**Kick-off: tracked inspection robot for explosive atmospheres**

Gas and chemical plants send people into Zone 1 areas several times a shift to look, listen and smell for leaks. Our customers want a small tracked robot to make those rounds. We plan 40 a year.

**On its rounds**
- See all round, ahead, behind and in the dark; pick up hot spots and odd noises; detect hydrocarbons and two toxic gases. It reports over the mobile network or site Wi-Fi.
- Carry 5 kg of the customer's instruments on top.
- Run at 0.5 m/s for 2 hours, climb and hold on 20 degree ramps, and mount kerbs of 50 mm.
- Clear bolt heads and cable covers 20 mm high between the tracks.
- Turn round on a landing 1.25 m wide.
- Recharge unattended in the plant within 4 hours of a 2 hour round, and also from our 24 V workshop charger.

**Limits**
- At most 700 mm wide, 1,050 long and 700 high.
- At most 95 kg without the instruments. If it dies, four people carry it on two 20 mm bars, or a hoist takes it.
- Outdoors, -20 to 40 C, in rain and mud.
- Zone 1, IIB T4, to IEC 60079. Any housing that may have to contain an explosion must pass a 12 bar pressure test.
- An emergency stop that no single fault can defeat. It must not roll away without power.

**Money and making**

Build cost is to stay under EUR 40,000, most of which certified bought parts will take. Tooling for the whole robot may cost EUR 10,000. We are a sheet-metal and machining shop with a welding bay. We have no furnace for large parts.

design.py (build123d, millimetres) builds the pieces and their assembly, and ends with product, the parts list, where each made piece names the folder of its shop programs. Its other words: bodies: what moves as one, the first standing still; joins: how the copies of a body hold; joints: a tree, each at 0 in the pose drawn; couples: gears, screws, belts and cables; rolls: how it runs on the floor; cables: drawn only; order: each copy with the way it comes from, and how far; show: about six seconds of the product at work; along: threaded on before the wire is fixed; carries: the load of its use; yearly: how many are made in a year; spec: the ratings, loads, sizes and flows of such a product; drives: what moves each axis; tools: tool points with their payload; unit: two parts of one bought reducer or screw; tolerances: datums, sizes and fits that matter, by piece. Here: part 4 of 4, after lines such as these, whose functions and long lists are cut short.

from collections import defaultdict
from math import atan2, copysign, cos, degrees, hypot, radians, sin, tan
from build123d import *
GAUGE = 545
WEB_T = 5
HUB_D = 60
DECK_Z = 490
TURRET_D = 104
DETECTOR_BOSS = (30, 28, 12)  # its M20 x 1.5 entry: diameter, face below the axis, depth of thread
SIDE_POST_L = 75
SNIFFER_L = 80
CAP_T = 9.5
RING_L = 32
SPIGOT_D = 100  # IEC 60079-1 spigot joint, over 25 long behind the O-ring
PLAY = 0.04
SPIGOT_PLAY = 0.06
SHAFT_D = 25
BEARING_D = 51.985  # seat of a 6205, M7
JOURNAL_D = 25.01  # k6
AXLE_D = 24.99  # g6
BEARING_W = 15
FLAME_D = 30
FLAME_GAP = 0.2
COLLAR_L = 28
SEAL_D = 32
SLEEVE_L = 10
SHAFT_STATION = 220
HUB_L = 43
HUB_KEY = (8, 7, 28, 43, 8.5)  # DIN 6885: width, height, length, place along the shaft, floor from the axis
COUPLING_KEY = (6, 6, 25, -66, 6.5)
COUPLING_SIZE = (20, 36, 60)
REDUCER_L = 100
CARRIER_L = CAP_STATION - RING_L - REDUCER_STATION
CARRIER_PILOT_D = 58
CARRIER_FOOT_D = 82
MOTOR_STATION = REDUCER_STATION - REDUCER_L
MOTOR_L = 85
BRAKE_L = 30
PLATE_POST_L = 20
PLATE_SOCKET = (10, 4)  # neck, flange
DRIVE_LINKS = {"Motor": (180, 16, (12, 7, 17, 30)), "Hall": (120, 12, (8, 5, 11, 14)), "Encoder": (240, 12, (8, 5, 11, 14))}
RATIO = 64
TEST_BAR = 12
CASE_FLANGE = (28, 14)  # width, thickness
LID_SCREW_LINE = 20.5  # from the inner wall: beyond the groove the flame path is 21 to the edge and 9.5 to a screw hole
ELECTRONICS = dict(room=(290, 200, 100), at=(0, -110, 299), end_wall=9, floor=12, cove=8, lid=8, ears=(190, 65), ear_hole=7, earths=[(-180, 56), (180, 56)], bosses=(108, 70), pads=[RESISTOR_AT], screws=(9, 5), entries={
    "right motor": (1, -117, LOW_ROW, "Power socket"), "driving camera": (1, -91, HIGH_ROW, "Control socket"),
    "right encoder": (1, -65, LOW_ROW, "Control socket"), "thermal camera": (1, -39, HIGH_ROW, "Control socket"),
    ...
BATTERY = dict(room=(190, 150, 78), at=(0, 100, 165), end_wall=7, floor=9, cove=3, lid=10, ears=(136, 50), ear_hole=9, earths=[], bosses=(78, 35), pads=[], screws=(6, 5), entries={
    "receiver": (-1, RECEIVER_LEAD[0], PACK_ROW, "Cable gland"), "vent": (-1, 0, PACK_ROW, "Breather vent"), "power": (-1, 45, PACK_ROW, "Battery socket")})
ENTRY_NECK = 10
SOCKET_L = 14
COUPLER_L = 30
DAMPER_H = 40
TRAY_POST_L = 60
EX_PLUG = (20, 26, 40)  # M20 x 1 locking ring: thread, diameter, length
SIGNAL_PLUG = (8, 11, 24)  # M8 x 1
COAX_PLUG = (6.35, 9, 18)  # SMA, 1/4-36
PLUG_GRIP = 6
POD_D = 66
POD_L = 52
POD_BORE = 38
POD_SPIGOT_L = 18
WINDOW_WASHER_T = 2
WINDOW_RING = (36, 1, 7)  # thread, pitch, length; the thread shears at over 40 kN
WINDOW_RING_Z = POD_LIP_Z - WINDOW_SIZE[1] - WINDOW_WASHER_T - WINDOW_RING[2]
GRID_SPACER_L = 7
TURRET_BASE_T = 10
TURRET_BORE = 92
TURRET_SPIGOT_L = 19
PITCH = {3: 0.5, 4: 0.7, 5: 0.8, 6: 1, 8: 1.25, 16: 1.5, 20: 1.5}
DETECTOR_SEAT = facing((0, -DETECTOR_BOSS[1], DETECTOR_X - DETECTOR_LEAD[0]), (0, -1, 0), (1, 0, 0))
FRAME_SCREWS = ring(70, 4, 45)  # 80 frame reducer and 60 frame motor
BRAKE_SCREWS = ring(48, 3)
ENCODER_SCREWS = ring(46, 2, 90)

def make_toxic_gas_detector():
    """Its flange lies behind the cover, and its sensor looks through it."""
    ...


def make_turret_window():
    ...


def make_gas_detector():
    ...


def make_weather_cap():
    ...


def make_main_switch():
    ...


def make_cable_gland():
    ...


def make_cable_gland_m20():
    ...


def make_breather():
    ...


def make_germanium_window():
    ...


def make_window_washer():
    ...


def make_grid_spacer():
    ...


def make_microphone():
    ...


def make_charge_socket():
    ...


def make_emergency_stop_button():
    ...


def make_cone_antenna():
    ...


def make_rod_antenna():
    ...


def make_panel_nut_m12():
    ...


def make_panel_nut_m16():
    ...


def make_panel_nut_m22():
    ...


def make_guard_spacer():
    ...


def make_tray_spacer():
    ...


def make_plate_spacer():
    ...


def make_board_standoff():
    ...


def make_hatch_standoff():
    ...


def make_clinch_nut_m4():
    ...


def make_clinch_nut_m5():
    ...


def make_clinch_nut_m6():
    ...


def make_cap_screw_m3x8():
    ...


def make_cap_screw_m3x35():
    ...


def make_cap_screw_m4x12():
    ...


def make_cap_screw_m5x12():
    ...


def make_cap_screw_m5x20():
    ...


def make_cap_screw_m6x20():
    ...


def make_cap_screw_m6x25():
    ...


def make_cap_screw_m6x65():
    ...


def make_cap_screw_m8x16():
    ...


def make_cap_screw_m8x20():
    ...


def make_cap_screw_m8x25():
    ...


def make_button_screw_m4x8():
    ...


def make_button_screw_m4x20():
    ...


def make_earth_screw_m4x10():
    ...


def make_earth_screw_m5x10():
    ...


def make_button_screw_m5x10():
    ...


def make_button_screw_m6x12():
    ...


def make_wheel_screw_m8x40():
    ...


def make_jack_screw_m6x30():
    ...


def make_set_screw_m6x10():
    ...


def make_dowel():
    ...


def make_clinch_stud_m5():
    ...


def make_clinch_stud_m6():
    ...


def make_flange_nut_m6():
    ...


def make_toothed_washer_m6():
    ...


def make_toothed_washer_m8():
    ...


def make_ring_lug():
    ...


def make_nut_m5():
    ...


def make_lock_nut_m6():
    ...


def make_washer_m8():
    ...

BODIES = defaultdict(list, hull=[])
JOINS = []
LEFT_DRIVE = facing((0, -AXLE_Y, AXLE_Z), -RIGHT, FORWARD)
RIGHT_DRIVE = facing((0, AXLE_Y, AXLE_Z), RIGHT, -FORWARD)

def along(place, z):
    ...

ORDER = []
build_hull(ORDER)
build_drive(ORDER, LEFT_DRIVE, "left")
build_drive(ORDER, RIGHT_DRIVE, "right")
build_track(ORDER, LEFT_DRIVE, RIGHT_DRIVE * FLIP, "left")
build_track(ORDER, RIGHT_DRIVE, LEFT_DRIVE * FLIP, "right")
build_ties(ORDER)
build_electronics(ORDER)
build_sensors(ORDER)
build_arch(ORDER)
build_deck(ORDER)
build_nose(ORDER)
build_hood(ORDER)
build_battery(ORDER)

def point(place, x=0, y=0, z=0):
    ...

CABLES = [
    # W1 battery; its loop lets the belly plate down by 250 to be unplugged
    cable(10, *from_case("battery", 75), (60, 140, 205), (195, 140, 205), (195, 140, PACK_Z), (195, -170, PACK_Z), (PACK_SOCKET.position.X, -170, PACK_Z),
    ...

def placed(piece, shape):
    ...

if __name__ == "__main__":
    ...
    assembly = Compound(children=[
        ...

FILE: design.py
        *placed("Germanium window", make_germanium_window()),  # Germanium window
        *placed("Window washer", make_window_washer()),  # Window washer
        *placed("Grid spacer", make_grid_spacer()),  # Grid spacer
        *placed("Turret window", make_turret_window()),  # Turret window
        *placed("Gas detector", make_gas_detector()),  # Gas detector
        *placed("Gas detector weather cap", make_weather_cap()),  # Gas detector weather cap
        *placed("Toxic gas detector", make_toxic_gas_detector()),  # Toxic gas detector
        *placed("Microphone", make_microphone()),  # Microphone
        *placed("Charge socket", make_charge_socket()),  # Charge socket
        *placed("Emergency stop button", make_emergency_stop_button()),  # Emergency stop button
        *placed("Main switch", make_main_switch()),  # Main switch
        *placed("Cone antenna", make_cone_antenna()),  # Cone antenna
        *placed("Rod antenna", make_rod_antenna()),  # Rod antenna
        *placed("Cable gland", make_cable_gland()),  # Cable gland
        *placed("Cable gland M20", make_cable_gland_m20()),  # Cable gland M20
        *placed("Breather vent", make_breather()),  # Breather vent
        *placed("Panel nut M12", make_panel_nut_m12()),  # Panel nut M12
        *placed("Panel nut M16", make_panel_nut_m16()),  # Panel nut M16
        *placed("Panel nut M22", make_panel_nut_m22()),  # Panel nut M22
        *placed("Guard spacer", make_guard_spacer()),  # Guard spacer
        *placed("Tray spacer", make_tray_spacer()),  # Tray spacer
        *placed("Plate spacer, thread lock", make_plate_spacer()),  # Plate spacer, thread lock
        *placed("Board standoff", make_board_standoff()),  # Board standoff
        *placed("Hatch standoff", make_hatch_standoff()),  # Hatch standoff
        *placed("Clinch nut M4", make_clinch_nut_m4()),  # Clinch nut M4
        *placed("Clinch nut M5", make_clinch_nut_m5()),  # Clinch nut M5
        *placed("Clinch nut M6", make_clinch_nut_m6()),  # Clinch nut M6
        *placed("Clinch stud M5", make_clinch_stud_m5()),  # Clinch stud M5
        *placed("Clinch stud M6", make_clinch_stud_m6()),  # Clinch stud M6
        *placed("Flange nut M6", make_flange_nut_m6()),  # Flange nut M6

        *placed("Toothed washer M6", make_toothed_washer_m6()),  # Toothed washer M6
        *placed("Toothed washer M8", make_toothed_washer_m8()),  # Toothed washer M8
        *placed("Ring lug", make_ring_lug()),  # Ring lug
        *placed("Nut M5, thread lock", make_nut_m5()),  # Nut M5, thread lock
        *placed("Cap screw M3x8, thread lock", make_cap_screw_m3x8()),  # Cap screw M3x8, thread lock
        *placed("Cap screw M3x35, thread lock", make_cap_screw_m3x35()),  # Cap screw M3x35, thread lock
        *placed("Cap screw M4x12, thread lock", make_cap_screw_m4x12()),  # Cap screw M4x12, thread lock
        *placed("Cap screw M5x12, thread lock", make_cap_screw_m5x12()),  # Cap screw M5x12, thread lock
        *placed("Cap screw M5x20, thread lock", make_cap_screw_m5x20()),  # Cap screw M5x20, thread lock
        *placed("Cap screw M6x20, thread lock", make_cap_screw_m6x20()),  # Cap screw M6x20, thread lock
        *placed("Cap screw M6x25, thread lock", make_cap_screw_m6x25()),  # Cap screw M6x25, thread lock
        *placed("Cap screw M6x65, thread lock", make_cap_screw_m6x65()),  # Cap screw M6x65, thread lock
        *placed("Cap screw M8x16, thread lock", make_cap_screw_m8x16()),  # Cap screw M8x16, thread lock
        *placed("Cap screw M8x20, thread lock", make_cap_screw_m8x20()),  # Cap screw M8x20, thread lock
        *placed("Cap screw M8x25, thread lock", make_cap_screw_m8x25()),  # Cap screw M8x25, thread lock
        *placed("Button screw M4x8, thread lock", make_button_screw_m4x8()),  # Button screw M4x8, thread lock
        *placed("Button screw M4x20, thread lock", make_button_screw_m4x20()),  # Button screw M4x20, thread lock
        *placed("Earth screw M4x10, thread lock", make_earth_screw_m4x10()),  # Earth screw M4x10, thread lock
        *placed("Earth screw M5x10, thread lock", make_earth_screw_m5x10()),  # Earth screw M5x10, thread lock
        *placed("Button screw M5x10, thread lock", make_button_screw_m5x10()),  # Button screw M5x10, thread lock
        *placed("Button screw M6x12, thread lock", make_button_screw_m6x12()),  # Button screw M6x12, thread lock
        *placed("Wheel screw M8x40, thread lock", make_wheel_screw_m8x40()),  # Wheel screw M8x40, thread lock
        *placed("Jack screw M6x30", make_jack_screw_m6x30()),  # Jack screw M6x30
        *placed("Set screw M6x10, thread lock", make_set_screw_m6x10()),  # Set screw M6x10, thread lock
        *placed("Dowel", make_dowel()),  # Dowel
        *placed("Lock nut M6", make_lock_nut_m6()),  # Lock nut M6
        *placed("Washer M8", make_washer_m8()),  # Washer M8
    ])

SHEET, ALLOY, STAINLESS, HARD_STAINLESS = "aluminium 5052-H32", "aluminium 6061-T6", "stainless steel 316", "stainless steel 420"
YELLOW, ORANGE, BLACK, HARD_GREY = "#e2a00c paint", "#d26a1a paint", "black paint", "#a4a4a0 anodised aluminium"
REDUCER = "planetary reducer 80 frame 64:1, 50 N m"
MOTOR = "brushless servo motor 60 frame 24 V 200 W 0.64 N m 3000 rpm with Hall sensors and thermistor"
BRAKE = "spring-applied brake 24 V 7 W 1 N m"
ENCODER = "incremental encoder 5 V 1024 counts"
GAS_DETECTOR = "infrared hydrocarbon gas detector 24 V 2 W, Ex d, with an M20 x 1.5 entry"
BATTERY_LINK = "Ex d IIB, keyed, 2 poles of 32 A and 2 pilots that break first"
POWER_LINK = "Ex d IIB, keyed and coded, 6 poles, 16 A"
CONTROL_LINK = "Ex d IIB, keyed and coded, screened, 12 poles, 4 A"


def made(folder, material, finish, **more):
    return {"folder": folder, "material": material, "finish": finish, **more}


def bought(name, finish, material, grams, **more):
    return {"bought": name, "finish": finish, "material": material, "grams": grams, **more}


def standard(name):
    return {"bought": name, "finish": "stainless steel", "material": STAINLESS}


def tapped(points, d, z, length, pitch=None):
    return [{"male": False, "d": d, "pitch": pitch or PITCH[d], "from": [x, y, z], "to": [x, y, z + length]} for x, y in points]


def neck(d, pitch, length):
    return [{"male": True, "d": d, "pitch": pitch, "from": [0, 0, 0], "to": [0, 0, -length]}]


def socket(plug, pitch, depth):
    return [{"male": True, "d": plug[0], "pitch": pitch, "from": [0, 0, -depth], "to": [0, 0, -depth - PLUG_GRIP - 1]}]


def plug_half(link):
    return bought("cable plug, " + link, "black plastic", "PA6", 35, threads=tapped([(0, 0)], EX_PLUG[0], 0, PLUG_GRIP, 1))


def lock(plug, pitch, start):
    return [{"male": True, "d": plug[0], "pitch": pitch, "from": [0, 0, start], "to": [0, 0, start + PLUG_GRIP + 1]}]


def socket_half(link):
    return bought("bulkhead socket M20 x 1.5 with potted leads, " + link, "stainless steel", STAINLESS, 55, threads=neck(20, 1.5, ENTRY_NECK) + lock(EX_PLUG, 1, SOCKET_L))


def drive_link(name, poles, grams):
    """Both halves of a connector inside a drive module."""
    (_, m, (thread, grip, _, _)), (length, flange) = DRIVE_LINKS[name], PLATE_SOCKET
    return {name + " plug": bought(f"keyed cable plug M{thread} x 1, {poles}", "black plastic", "PA6", grams, threads=neck(thread, 1, grip)),
            name + " socket": bought(f"keyed panel socket M{thread} x 1, {poles}", "stainless steel", STAINLESS, grams,
                                     threads=neck(m, 1, length) + tapped([(0, 0)], thread, flange, -grip - 1, 1))}


def fits(seat, *rounds):
    """A turned piece's tolerances: a point on the face that it seats on, then diameter, place and band of each fit, and its roughness if it is ground."""
    features = [{"at": [0, d / 2, z], "size": band, "ra": ra[0] if ra else 0.8} for d, z, band, *ra in rounds]
    return {"general": "ISO 2768-mK", "datums": [list(seat), features[0]["at"]], "features": features}


def flange_joint(case):
    """The joint face of a case or its lid: the two together leave 0.05 at most, where IEC 60079-1 allows 0.15."""
    face = [LID_SCREW_LINE, case["room"][1] / 2 + CASE_FLANGE[0] / 2, 0]
    return {"general": "ISO 2768-mK", "datums": [face], "features": [{"at": face, "place": 0.025, "ra": 3.2}]}


def hinge(name, place):
    return {"name": name, "type": "hinge", "on": "hull", "moves": name, "at": list(place.position), "axis": [-1, 0, 0]}


SIDES = ((1, "left", LEFT_DRIVE, RIGHT_DRIVE), (2, "right", RIGHT_DRIVE, LEFT_DRIVE))

product = {
    "name": "Tracked inspection robot for explosive atmospheres",
    "yearly": 40,
    "pieces": {
        "Hood middle": made("hood_middle", SHEET, YELLOW),
        "Hood slope": made("hood_slope", SHEET, YELLOW),
        "Hood tail": made("hood_tail", SHEET, YELLOW),
        "Service hatch": made("service_hatch", SHEET, YELLOW),
        "Nose shell": made("nose_shell", SHEET, ORANGE),
        "Nose front": made("nose_front", SHEET, ORANGE),
        "Deck hoop": made("deck_hoop", SHEET, BLACK),
        "Deck rib": made("deck_rib", SHEET, BLACK),
        "Visor": made("visor", SHEET, BLACK),
        "Sill strip": made("sill_strip", SHEET, BLACK),
        "Hull side": made("hull_side", SHEET, BLACK),
        "Hull floor": made("hull_floor", SHEET, BLACK),
        "Hull tail": made("hull_tail", SHEET, BLACK),
        "Hull bow": made("hull_bow", SHEET, BLACK),
        "Left track guard": made("left_track_guard", SHEET, BLACK),
        "Right track guard": made("right_track_guard", SHEET, BLACK),
        "Side guard": made("side_guard", SHEET, BLACK),
        "Belly plate": made("belly_plate", SHEET, BLACK),
        "Skid bracket": made("skid_bracket", SHEET, BLACK),
        "Lower tray": made("lower_tray", SHEET, "aluminium"),
        "Upper tray": made("upper_tray", SHEET, "aluminium"),
        "Module shim": made("module_shim", SHEET, "aluminium"),
        "Drive tube": made("drive_tube", STAINLESS, "polished stainless steel"),
        "Tube ring": made("tube_ring", STAINLESS, "polished stainless steel"),
        "Gland boss": made("gland_boss", STAINLESS, "polished stainless steel"),
        "Grip rail": made("grip_rail", STAINLESS, "stainless steel"),
        "Drive shaft": made("drive_shaft", STAINLESS, "stainless steel"),
        "Stub axle": made("stub_axle", HARD_STAINLESS, "stainless steel"),
        "Seal sleeve": made("seal_sleeve", HARD_STAINLESS, "stainless steel"),
        "Bearing spacer": made("bearing_spacer", STAINLESS, "stainless steel"),
        "Shaft end plate": made("shaft_end_plate", STAINLESS, "stainless steel"),
        "Skid shoe": made("skid_shoe", "acetal (POM)", "black plastic"),
        "Coupling": made("coupling", "steel C45", "blackened steel"),
        "Driven cap": made("driven_cap", ALLOY, "aluminium"),
        "Idle cap": made("idle_cap", ALLOY, "aluminium"),
        "Motor carrier": made("motor_carrier", ALLOY, "aluminium"),
        "Case post": made("case_post", ALLOY, "aluminium"),
        "Turret base": made("turret_base", ALLOY, "aluminium"),
        "Turret housing": made("turret_housing", ALLOY, "aluminium"),
        "Detector clamp": made("detector_clamp", ALLOY, "aluminium"),
        "Drive hub": made("drive_hub", ALLOY, HARD_GREY),
        "Idler hub": made("idler_hub", ALLOY, HARD_GREY),
        "Hub cap": made("hub_cap", ALLOY, HARD_GREY),
        "Wheel half": made("wheel_half", ALLOY, HARD_GREY),
        "Inner wheel half": made("inner_wheel_half", ALLOY, HARD_GREY),
        "Sprocket": made("sprocket", ALLOY, HARD_GREY),
        "Battery lid": made("battery_lid", ALLOY, "black anodised aluminium"),
        "Electronics lid": made("electronics_lid", "aluminium A356", BLACK),
        "Pod housing": made("pod_housing", ALLOY, "black anodised aluminium", threads=tapped([(0, 0)], WINDOW_RING[0], WINDOW_RING_Z - 1, WINDOW_RING[2] + WINDOW_WASHER_T + 1, WINDOW_RING[1])),
        "Window ring, thread lock": made("window_ring", ALLOY, "black anodised aluminium", threads=neck(*WINDOW_RING[:2], -WINDOW_RING[2])),
        "Window grid": made("window_grid", STAINLESS, "stainless steel"),
        "Socket plate": made("socket_plate", SHEET, "aluminium"),
        "Pod cap": made("pod_cap", ALLOY, "black anodised aluminium"),
        "Detector saddle": made("detector_saddle", ALLOY, "black anodised aluminium"),
        "Battery case": made("battery_case", "aluminium A356", BLACK),
        "Electronics case": made("electronics_case", "aluminium A356", BLACK),
        "Power board": made("power_board", "FR4", "green plastic"),
        "Track": bought("antistatic rubber track, toothed belt of 40 mm pitch, 75 x 1880", "black rubber", "rubber CR", 1900),
        "Reducer housing": bought(REDUCER, "blackened steel", "steel", 1900, threads=tapped(FRAME_SCREWS, 6, 0, -12) + tapped(FRAME_SCREWS, 5, -REDUCER_L, 14)),
        "Reducer output": bought(REDUCER, "steel", "steel", 750),
        "Reducer input": bought(REDUCER, "steel", "steel", 250),
        "Motor stator": bought(MOTOR, "black paint", "steel", 780, threads=tapped(BRAKE_SCREWS, 3, -MOTOR_L, 7)),
        "Motor rotor": bought(MOTOR, "steel", "steel", 380),
        "Brake magnet": bought(BRAKE, "zinc steel", "steel", 300, threads=tapped(ENCODER_SCREWS, 3, -BRAKE_L, 8)),
        "Brake disc": bought(BRAKE, "blackened steel", "steel", 30),
        "Encoder body": bought(ENCODER, "black plastic", "PBT-GF30", 20),
        "Encoder disc": bought(ENCODER, "aluminium", ALLOY, 5),
        **drive_link("Motor", "6 poles, 16 A", 20),
        **drive_link("Hall", "8 poles", 6),
        **drive_link("Encoder", "6 poles", 6),
        "Pack plug": bought("keyed battery plug, 2 poles of 45 A and 2 pilots, with sprung contacts", "yellow plastic", "PA6 V0", 8),
        "Pack charge plug": bought("keyed battery plug, 2 poles of 15 A, with sprung contacts", "yellow plastic", "PA6 V0", 2),
        "Antenna coupler": bought("isolating antenna coupler M20 x 1.5, Ex d mb [ia] IIB, 50 ohm, 0.7 to 6 GHz, blocks 250 V on core and screen, with SMA socket and potted lead",
                                  "stainless steel", STAINLESS, 120, threads=neck(20, 1.5, ENTRY_NECK) + lock(COAX_PLUG, 0.7, COUPLER_L)),
        "Signal plug": bought("keyed cable plug M8 x 1, 4 poles, 4 A", "black plastic", "PA6", 6, threads=tapped([(0, 0)], SIGNAL_PLUG[0], 0, PLUG_GRIP, 1)),
        "Coax plug": bought("SMA cable plug", "stainless steel", STAINLESS, 4, threads=tapped([(0, 0)], COAX_PLUG[0], 0, PLUG_GRIP, 0.7)),
        "Battery plug": plug_half(BATTERY_LINK),
        "Battery socket": socket_half(BATTERY_LINK),
        "Power plug": plug_half(POWER_LINK),
        "Power socket": socket_half(POWER_LINK),
        "Control plug": plug_half(CONTROL_LINK),
        "Control socket": socket_half(CONTROL_LINK),
        "Earthing strap": bought("vehicle earthing strap 25 x 3, conductive rubber on copper braid, with a metal eyelet", "black rubber", "rubber CR", 20),
        "Cable tie": bought("releasable cable tie on a bonded base 19 x 19", "black plastic", "PA6", 2),
        "Thermal pad": bought("self-adhesive thermal gap pad 80 x 70 x 2.5, 3 W/m K", "grey rubber", "silicone", 35),
        "Backing washer": bought("large washer ISO 7093 13 x 37 x 3", "stainless steel", STAINLESS, 22),
        "Bearing inner ring": {"bought": "BEARING 6205 2RS", "grams": 45},
        "Bearing outer ring": {"bought": "BEARING 6205 2RS", "grams": 85},
        "Lip seal": bought("radial shaft seal DIN 3760 AS 32x52x7 FKM, with dust lip, greased between the lips", "black rubber", "rubber FKM", 14),
        "Circlip": bought("circlip DIN 471 25x1.2", "stainless steel", "stainless spring steel 301", 2, flexible=True),
        "Hub key": bought("parallel key DIN 6885 A 8x7x28", "stainless steel", STAINLESS, 12),
        "Coupling key": bought("parallel key DIN 6885 A 6x6x25", "stainless steel", STAINLESS, 7),
        "Hub plug": bought("blanking grommet for a hole of 22", "black rubber", "rubber EPDM", 3),
        "Wheel plug": bought("blanking grommet for a hole of 16", "#a4a4a0 plastic", "rubber EPDM", 2),
        "Grommet": bought("open grommet 27 x 32", "black rubber", "rubber EPDM", 3),
        "Cap O-ring": {"bought": "ORING 96x2.5", "material": "rubber FKM"},
        "Turret O-ring": {"bought": "ORING 88x2.5", "material": "rubber FKM"},
        "Pod O-ring": {"bought": "ORING 34x2", "material": "rubber FKM"},
        "Shaft O-ring": {"bought": "ORING 25x1.5", "material": "rubber FKM"},
        "Battery lid O-ring": bought("O-ring 213 x 2.5 FKM", "black rubber", "rubber FKM", 6),
        "Electronics lid O-ring": bought("O-ring 307 x 2.5 FKM", "black rubber", "rubber FKM", 9),
        "Battery pack": bought("lithium-ion battery pack 24 V 15 Ah 30 A with 40 A fuse, BMS protection, thermistor, cell warmer, precharge, enable input and keyed sockets", "blue plastic", "PBT-GF30 V0", 2300),
        "Charge receiver": bought("potted induction charge receiver 29 V 5 A, Ex mb", "black plastic", "PBT-GF30", 650),
        "Servo drive": bought("brushless servo drive 24 V 12 A, 25 A peak, CAN", "aluminium", ALLOY, 130),
        "Computer": bought("fanless computer 12 V 15 W with inertial unit, CAN, three Ethernet ports and analogue inputs", "black anodised aluminium", ALLOY, 350),
        "Router": bought("LTE and Wi-Fi router 12 V 5 W with Ethernet switch and external antennas", "aluminium", ALLOY, 250),
        "Safety barrier": bought("isolating safety barrier 24 V 2 W [Ex ia] IIB, two 4-20 mA loops and one 12 V audio channel, with plug-in terminals", "blue plastic", "PA6 V0", 90),
        "Braking resistor": bought("thick-film braking resistor 6.8 ohm, 200 W continuous on a heat sink, with a 100 C thermal cut-out in series", "aluminium", ALLOY, 95),
        "Terminal box": bought("terminal box Ex e IP66 with four glands", "black plastic", "PBT-GF30", 420),
        "Damper": bought("anti-vibration mount 30 x 40, M6 stud and M6 nut in steel", "black rubber", "rubber NR", 52, threads=neck(6, 1, 10) + tapped([(0, 0)], 6, DAMPER_H, -10)),
        "Camera module": bought("Ethernet camera module 12 V 1.5 W", "black plastic", ALLOY, 25),
        "Thermal camera": bought("thermal camera core 320 x 240, 12 V 1.5 W", "black plastic", ALLOY, 30),
        "LED lamp": bought("potted LED lamp 24 V 5 W with reflector", "white plastic", ALLOY, 20),
        "Panoramic camera": bought("four-lens Ethernet camera 12 V 4 W", "black plastic", ALLOY, 190),
        "Pod window": bought("toughened sight glass 34 x 8, cemented with silicone", "clear", "glass", 18),
        "Germanium window": bought("germanium window 34 x 8, cemented with silicone", "dark grey plastic", "glass", 39),
        "Window washer": bought("fibre washer DIN 7603 A 28 x 34 x 2", "dark grey plastic", "vulcanised fibre", 1),
        "Grid spacer": bought(f"round spacer 4.3 x 8 x {GRID_SPACER_L}", "stainless steel", STAINLESS, 2),
        "Turret window": bought("toughened well glass 91.6 x 70, cemented with silicone", "clear", "glass", 260),
        "Gas detector": bought(GAS_DETECTOR, "polished stainless steel", STAINLESS, 750,
                               threads=[{"male": False, "d": 20, "pitch": 1.5, "from": list(point(DETECTOR_SEAT)), "to": list(point(DETECTOR_SEAT, z=-DETECTOR_BOSS[2]))}]),
        "Gas detector weather cap": bought(GAS_DETECTOR, "dark grey plastic", "PA6", 40),
        "Toxic gas detector": bought("electrochemical gas detector 24 V 0.5 W, 4-20 mA, Ex ia, flange mounted, with splash guard", "black plastic", "PPS-GF40", 300,
                                     threads=socket(SIGNAL_PLUG, 1, SNIFFER_L)),
        "Microphone": bought("microphone 12 V 0.1 W, Ex ia, M22 neck", "dark grey plastic", "PA6", 70, threads=neck(22, 1.5, 30) + socket(SIGNAL_PLUG, 1, 30)),
        "Charge socket": bought("charge socket 30 V 16 A with pilot contact and screwed flameproof cap, Ex d, M22 neck", "polished stainless steel", STAINLESS, 90,
                                threads=neck(22, 1.5, 30) + socket(EX_PLUG, 1, 30)),
        "Emergency stop button": bought("emergency stop button 24 V 2 A, two NC channels, Ex d, M22 neck", "#38100e plastic", "PA6", 80, threads=neck(22, 1.5, 45) + socket(EX_PLUG, 1, 45)),
        "Main switch": bought("rotary on-off switch 24 V 4 A, two poles, Ex d, M22 neck", "black plastic", "PA6", 60, threads=neck(22, 1.5, 30) + socket(EX_PLUG, 1, 30)),
        "Cone antenna": bought("passive LTE antenna for Ex ia circuits, antistatic radome, M12 stud", "black plastic", "ASA", 40, threads=neck(12, 1, 14) + socket(COAX_PLUG, 0.7, 14)),
        "Rod antenna": bought("passive Wi-Fi antenna for Ex ia circuits, antistatic radome, M12 stud", "light grey plastic", "ASA", 50, threads=neck(12, 1, 14) + socket(COAX_PLUG, 0.7, 14)),
        "Cable gland": bought("barrier cable gland M16 x 1.5, Ex d IIB, for cables of 3 to 8.7", "stainless steel", STAINLESS, 75, threads=neck(16, 1.5, ENTRY_NECK)),
        "Cable gland M20": bought("barrier cable gland M20 x 1.5, Ex d IIB, for cables of 6.5 to 14", "stainless steel", STAINLESS, 90, threads=neck(20, 1.5, ENTRY_NECK)),
        "Breather vent": bought("flameproof breather vent M16 x 1.5", "stainless steel", STAINLESS, 30, threads=neck(16, 1.5, ENTRY_NECK)),
        "Panel nut M12": bought("panel nut M12 x 1", "stainless steel", STAINLESS, 4, threads=tapped([(0, 0)], 12, 0, 4, 1)),
        "Panel nut M16": bought("panel nut M16 x 1", "stainless steel", STAINLESS, 4, threads=tapped([(0, 0)], 16, 0, 4, 1)),
        "Panel nut M22": bought("panel nut M22 x 1.5", "stainless steel", STAINLESS, 10, threads=tapped([(0, 0)], 22, 0, 5, 1.5)),
        "Guard spacer": bought("hexagon spacer M5 x 75, male and female, with a conductive conversion coat", "aluminium", ALLOY, 17, threads=neck(5, 0.8, 8) + tapped([(0, 0)], 5, SIDE_POST_L, -12)),
        "Tray spacer": bought(f"hexagon spacer M4 x {TRAY_POST_L}, male and female", "stainless steel", STAINLESS, 16, threads=neck(4, 0.7, 6.4) + tapped([(0, 0)], 4, TRAY_POST_L, -12)),
        "Plate spacer, thread lock": bought(f"hexagon spacer M3 x {PLATE_POST_L}, male and female", "stainless steel", STAINLESS, 4, threads=neck(3, 0.5, 8) + tapped([(0, 0)], 3, PLATE_POST_L, -12)),
        "Flange nut M6": bought("serrated flange lock nut DIN 6923 M6", "stainless steel", STAINLESS, 3, threads=tapped([(0, 0)], 6, 0, 6)),
        "Toothed washer M6": bought("toothed lock washer DIN 6798 A 6.4", "stainless steel", STAINLESS, 0.4),
        "Toothed washer M8": bought("toothed lock washer DIN 6798 A 8.4", "stainless steel", STAINLESS, 0.8),
        "Ring lug": bought("tinned ring terminal DIN 46234 6-6", "zinc steel", "copper", 2),
        "Earth screw M4x10, thread lock": bought("button head screw M4 x 10 with a toothed flange", "stainless steel", STAINLESS, 2, threads=neck(4, 0.7, 10)),
        "Earth screw M5x10, thread lock": bought("button head screw M5 x 10 with a toothed flange", "stainless steel", STAINLESS, 3, threads=neck(5, 0.8, 10)),
        "Board standoff": standard("STANDOFF M3x10"),
        "Hatch standoff": standard("STANDOFF M5x16"),
        "Clinch nut M4": standard("CLINCH M4"),
        "Clinch nut M5": standard("CLINCH M5"),
        "Clinch nut M6": standard("CLINCH M6"),
        "Clinch stud M5": standard("STUD M5x12"),
        "Clinch stud M6": standard("STUD M6x12"),
        "Cap screw M3x8, thread lock": standard("ISO4762 M3x8"),
        "Cap screw M3x35, thread lock": standard("ISO4762 M3x35"),
        "Cap screw M4x12, thread lock": standard("ISO4762 M4x12"),
        "Cap screw M5x12, thread lock": standard("ISO4762 M5x12"),
        "Cap screw M5x20, thread lock": standard("ISO4762 M5x20"),
        "Cap screw M6x20, thread lock": standard("ISO4762 M6x20"),
        "Cap screw M6x25, thread lock": standard("ISO4762 M6x25"),
        "Cap screw M6x65, thread lock": standard("ISO4762 M6x65"),
        "Cap screw M8x16, thread lock": standard("ISO4762 M8x16 A4-80"),
        "Cap screw M8x20, thread lock": standard("ISO4762 M8x20 A4-80"),
        "Cap screw M8x25, thread lock": standard("ISO4762 M8x25 A4-80"),
        "Button screw M4x8, thread lock": standard("ISO7380 M4x8"),
        "Button screw M4x20, thread lock": standard("ISO7380 M4x20"),
        "Button screw M5x10, thread lock": standard("ISO7380 M5x10"),
        "Button screw M6x12, thread lock": standard("ISO7380 M6x12"),
        "Wheel screw M8x40, thread lock": standard("ISO7380 M8x40"),
        "Jack screw M6x30": standard("ISO4017 M6x30"),
        "Set screw M6x10, thread lock": standard("ISO4026 M6x10"),
        "Dowel": standard("ISO2338 4x12"),
        "Nut M5, thread lock": standard("ISO4032 M5"),
        "Lock nut M6": standard("ISO4032 M6"),
        "Washer M8": standard("ISO7089 M8"),
    },
    "bodies": dict(BODIES),
    "joins": JOINS,
    "joints": [joint for _, hand, own, other in SIDES for joint in (
        hinge(hand + " drive wheel", along(own, SHAFT_STATION)), hinge(hand + " idler wheel", along(other, -GAUGE / 2)), hinge(hand + " rotor", along(own, MOTOR_STATION)))],
    "couples": [couple for k, hand, _, _ in SIDES for couple in (
        {"follows": hand + " rotor", "drive": hand + " drive wheel", "ratio": RATIO, "between": [f"Reducer input-{k}", f"Reducer output-{k}"], "unit": True},
        {"follows": hand + " idler wheel", "drive": hand + " drive wheel", "between": [f"Sprocket-{2 * k}", f"Sprocket-{2 * k - 1}"], "belt": f"Track-{k}"})],
    # 0.64 N m x 64 x 80% = 33 N m; 47 rpm on 16 lugs of 40 = 0.5 m/s
    "drives": [{"joint": hand + " drive wheel", "by": [f"Motor stator-{k}", f"Motor rotor-{k}"], "rated": 32.7, "peak": 50, "speed": 281, "brake": True} for k, hand, _, _ in SIDES],
    "rolls": {"along": [0, 1, 0], "wheels": [[body, *[name for name in names if "wheel half" in name.lower()]] for body, names in BODIES.items() if "wheel" in body]},
    "tools": [{"on": "Hood middle-1", "at": [0, -100, DECK_Z], "payload_kg": 5}],
    "carries": [{"on": ["Hood middle-1"], "newtons": 50}],
    # Supply rails
    #   24 V battery, 30 A peak: pack, W1, board J1, fuse F1. The pack gives nothing until its 1 mA enable loop is closed, through the pilots of W1, J14, J8
    #     and one pole of the main switch: switched off or unplugged, all that lies outside the battery case is dead.
    #   Charging: W2 (induction, 5 A) to the pack's own charge port, or in a safe area socket, W3, J12 (10 A), two blocking transistors in series and a 15 A fuse.
    #     Only a live pilot on J13, from a charger or from the adapter lead's own supply, turns them on, so the socket's pins are otherwise at 0 V; the pilot also makes the controller stop the drives.
    #   24 V drives, 2 x 13 A, limited by the servo drives (16 A in the phases at peak torque): from F1 through the two stop channels' transistors to J2 and J3.
    #     The controller reads the rail behind each channel, and their temperature.
    #   24 V brakes, 0.6 A: from the stop channels through a transistor of its own, so that a coasting motor cannot keep the brakes lifted.
    #   24 V sensors, 0.2 A: from the main switch's other pole through a 0.5 A fuse; J15 infrared gas detector, J16 safety barrier, which feeds the toxic gas detectors and the microphone.
    #   12 V, 3 A: board converter; J9 computer, J10 router, and through these the cameras.
    #   5 V, 0.1 A: board regulator, for the safety controller. The servo drives feed their own encoders.
    # Loads and inputs
    #   Left motor: left servo drive, W4. Right motor: right servo drive, W5. Encoders, Hall sensors and thermistors: the same drives, W6 and W7, which part into two tails in the module.
    #   Brakes: board J4 and J5, by two cores of W4 and W5 and the brake leads.
    #   Stop button: board J7, W8; it cuts the drives twice over and drops the brakes. Main switch: board J8, W9.
    #   Lamps: board J6, W18, terminal box, W19 and W20. Infrared gas detector: J15 and an input of the computer, W18, terminal box, W23 and an Ex d socket.
    #   Intrinsically safe, each in a blue cable and a gland of its own, from the barrier, which the computer reads: toxic gas detectors W21 and W22, microphone W17.
    #   Cameras: computer, W14 and W15; router's switch, W13 and W16. There is no fan.
    #   Antennas: router, an isolating coupler each in the case's wall, and the intrinsically safe W10 to W12. Each radiates under 1 W, where IEC 60079-0 allows 3.5 for IIB.
    # Bonding, each under 0.1 ohm to the hull: straps to electronics case, hood, nose and belly plate; serrated nuts on the arch's studs;
    #   toothed screws or washers on side guards, hatch, pods, turret and battery case; the cables' screens and earth cores to drive modules and gas detector.
    "cables": CABLES,
    # Each weldment is coated, and each tube bored, before anything is screwed to it; cables go in with their units
    "order": ORDER,
    # Flame gaps on the diameter: shaft 0.18 to 0.24, cap spigots 0.04 to 0.13, axle 0.03 to 0.07, pods 0.05 to 0.11, turret 0.04 to 0.13
    "tolerances": {
        "Drive shaft": fits((FLAME_D / 2 - 1, 0, 0), (JOURNAL_D, BEARING_W / 2, "js6"), (JOURNAL_D, -COLLAR_L - BEARING_W / 2, "js6"), (FLAME_D - FLAME_GAP, -COLLAR_L / 2, "js8"),
                            (SHAFT_D - PLAY, HUB_KEY[3], "js7"), (COUPLING_SIZE[0] - PLAY, COUPLING_KEY[3], "js7")),
        "Stub axle": fits((SEAL_D / 2 - 2, 0, 0), (AXLE_D, SLEEVE_L + BEARING_W, "js6"), (SHAFT_D - PLAY, -CAP_T, "js7"), (SEAL_D, SLEEVE_L / 2, "h8", 0.4)),
        "Seal sleeve": fits((SEAL_D / 2 - 1, 0, 0), (SHAFT_D, SLEEVE_L / 2, "H7", 0.4), (SEAL_D, SLEEVE_L / 2, "h8", 0.4)),
        "Driven cap": fits((SPIGOT_D / 2 + 2, 0, 0), (SPIGOT_D - SPIGOT_PLAY, -RING_L / 2, "js7"), (BEARING_D, BEARING_W, "JS7"), (BEARING_D, -COLLAR_L, "JS7"),
                           (FLAME_D, -CAP_T, "H7"), (CARRIER_PILOT_D - PLAY, -RING_L - 1, "js7")),
        "Idle cap": fits((SPIGOT_D / 2 + 2, 0, 0), (SPIGOT_D - SPIGOT_PLAY, -RING_L / 2, "js7"), (SHAFT_D, 0, "H7")),
        "Tube ring": fits((SPIGOT_D / 2 + 3, 0, 0), (SPIGOT_D, -RING_L / 2, "H8")),
        "Motor carrier": fits((CARRIER_FOOT_D / 2 - 3, 0, 0), (60, 2, "H8"), (CARRIER_PILOT_D, CARRIER_L - 2, "H8")),
        "Coupling": fits((0, COUPLING_SIZE[1] / 2 - 3, 0), (COUPLING_SIZE[0], COUPLING_SIZE[2] / 2, "H7")),
        "Drive hub": fits((HUB_D / 2 + 3, 0, 0), (SHAFT_D, 0, "H7"), (HUB_D - SPIGOT_PLAY, HUB_L / 2, "js8")),
        "Idler hub": fits((HUB_D / 2 + 3, 0, 0), (BEARING_D, HUB_L - BEARING_W, "JS7"), (BEARING_D, -BEARING_W, "JS7"), (HUB_D - SPIGOT_PLAY, HUB_L / 2, "js8")),
        **{half: fits((HUB_D / 2 + 3, 0, 0), (HUB_D, WEB_T / 2, "H8")) for half in ("Wheel half", "Inner wheel half")},
        "Pod housing": fits((POD_D / 2 - 2, 0, -POD_L), (POD_BORE, POD_SPIGOT_L / 2 - POD_L, "H8")),
        "Pod cap": fits((POD_D / 2 - 2, 0, 0), (POD_BORE - SPIGOT_PLAY, POD_SPIGOT_L / 2, "js7")),
        "Turret housing": fits((TURRET_D / 2, 0, 0), (TURRET_BORE, TURRET_SPIGOT_L / 2, "H8")),
        "Turret base": fits((TURRET_D / 2, 0, TURRET_BASE_T), (TURRET_BORE - SPIGOT_PLAY, TURRET_BASE_T + TURRET_SPIGOT_L / 2, "js7")),
        **{f"{name} {piece}": flange_joint(case) for name, case in (("Electronics", ELECTRONICS), ("Battery", BATTERY)) for piece in ("case", "lid")},
    },
    "show": [{"move": {"roll": 900}, "seconds": 2.7}, {"light": True, "seconds": 1}, {"move": {"roll": 0}, "seconds": 2.7}],
    "spec": {"grams": 75000, "size": [627, 913, 598], "volts": 24, "watts": 120, "run_hours": 2, "use": "vehicle, outdoor", "celsius": [-20, 40],
             "loads": [{"in": housing, "bar": TEST_BAR} for housing in ("Electronics case-1", "Battery case-1", "Drive tube-1")]},
}
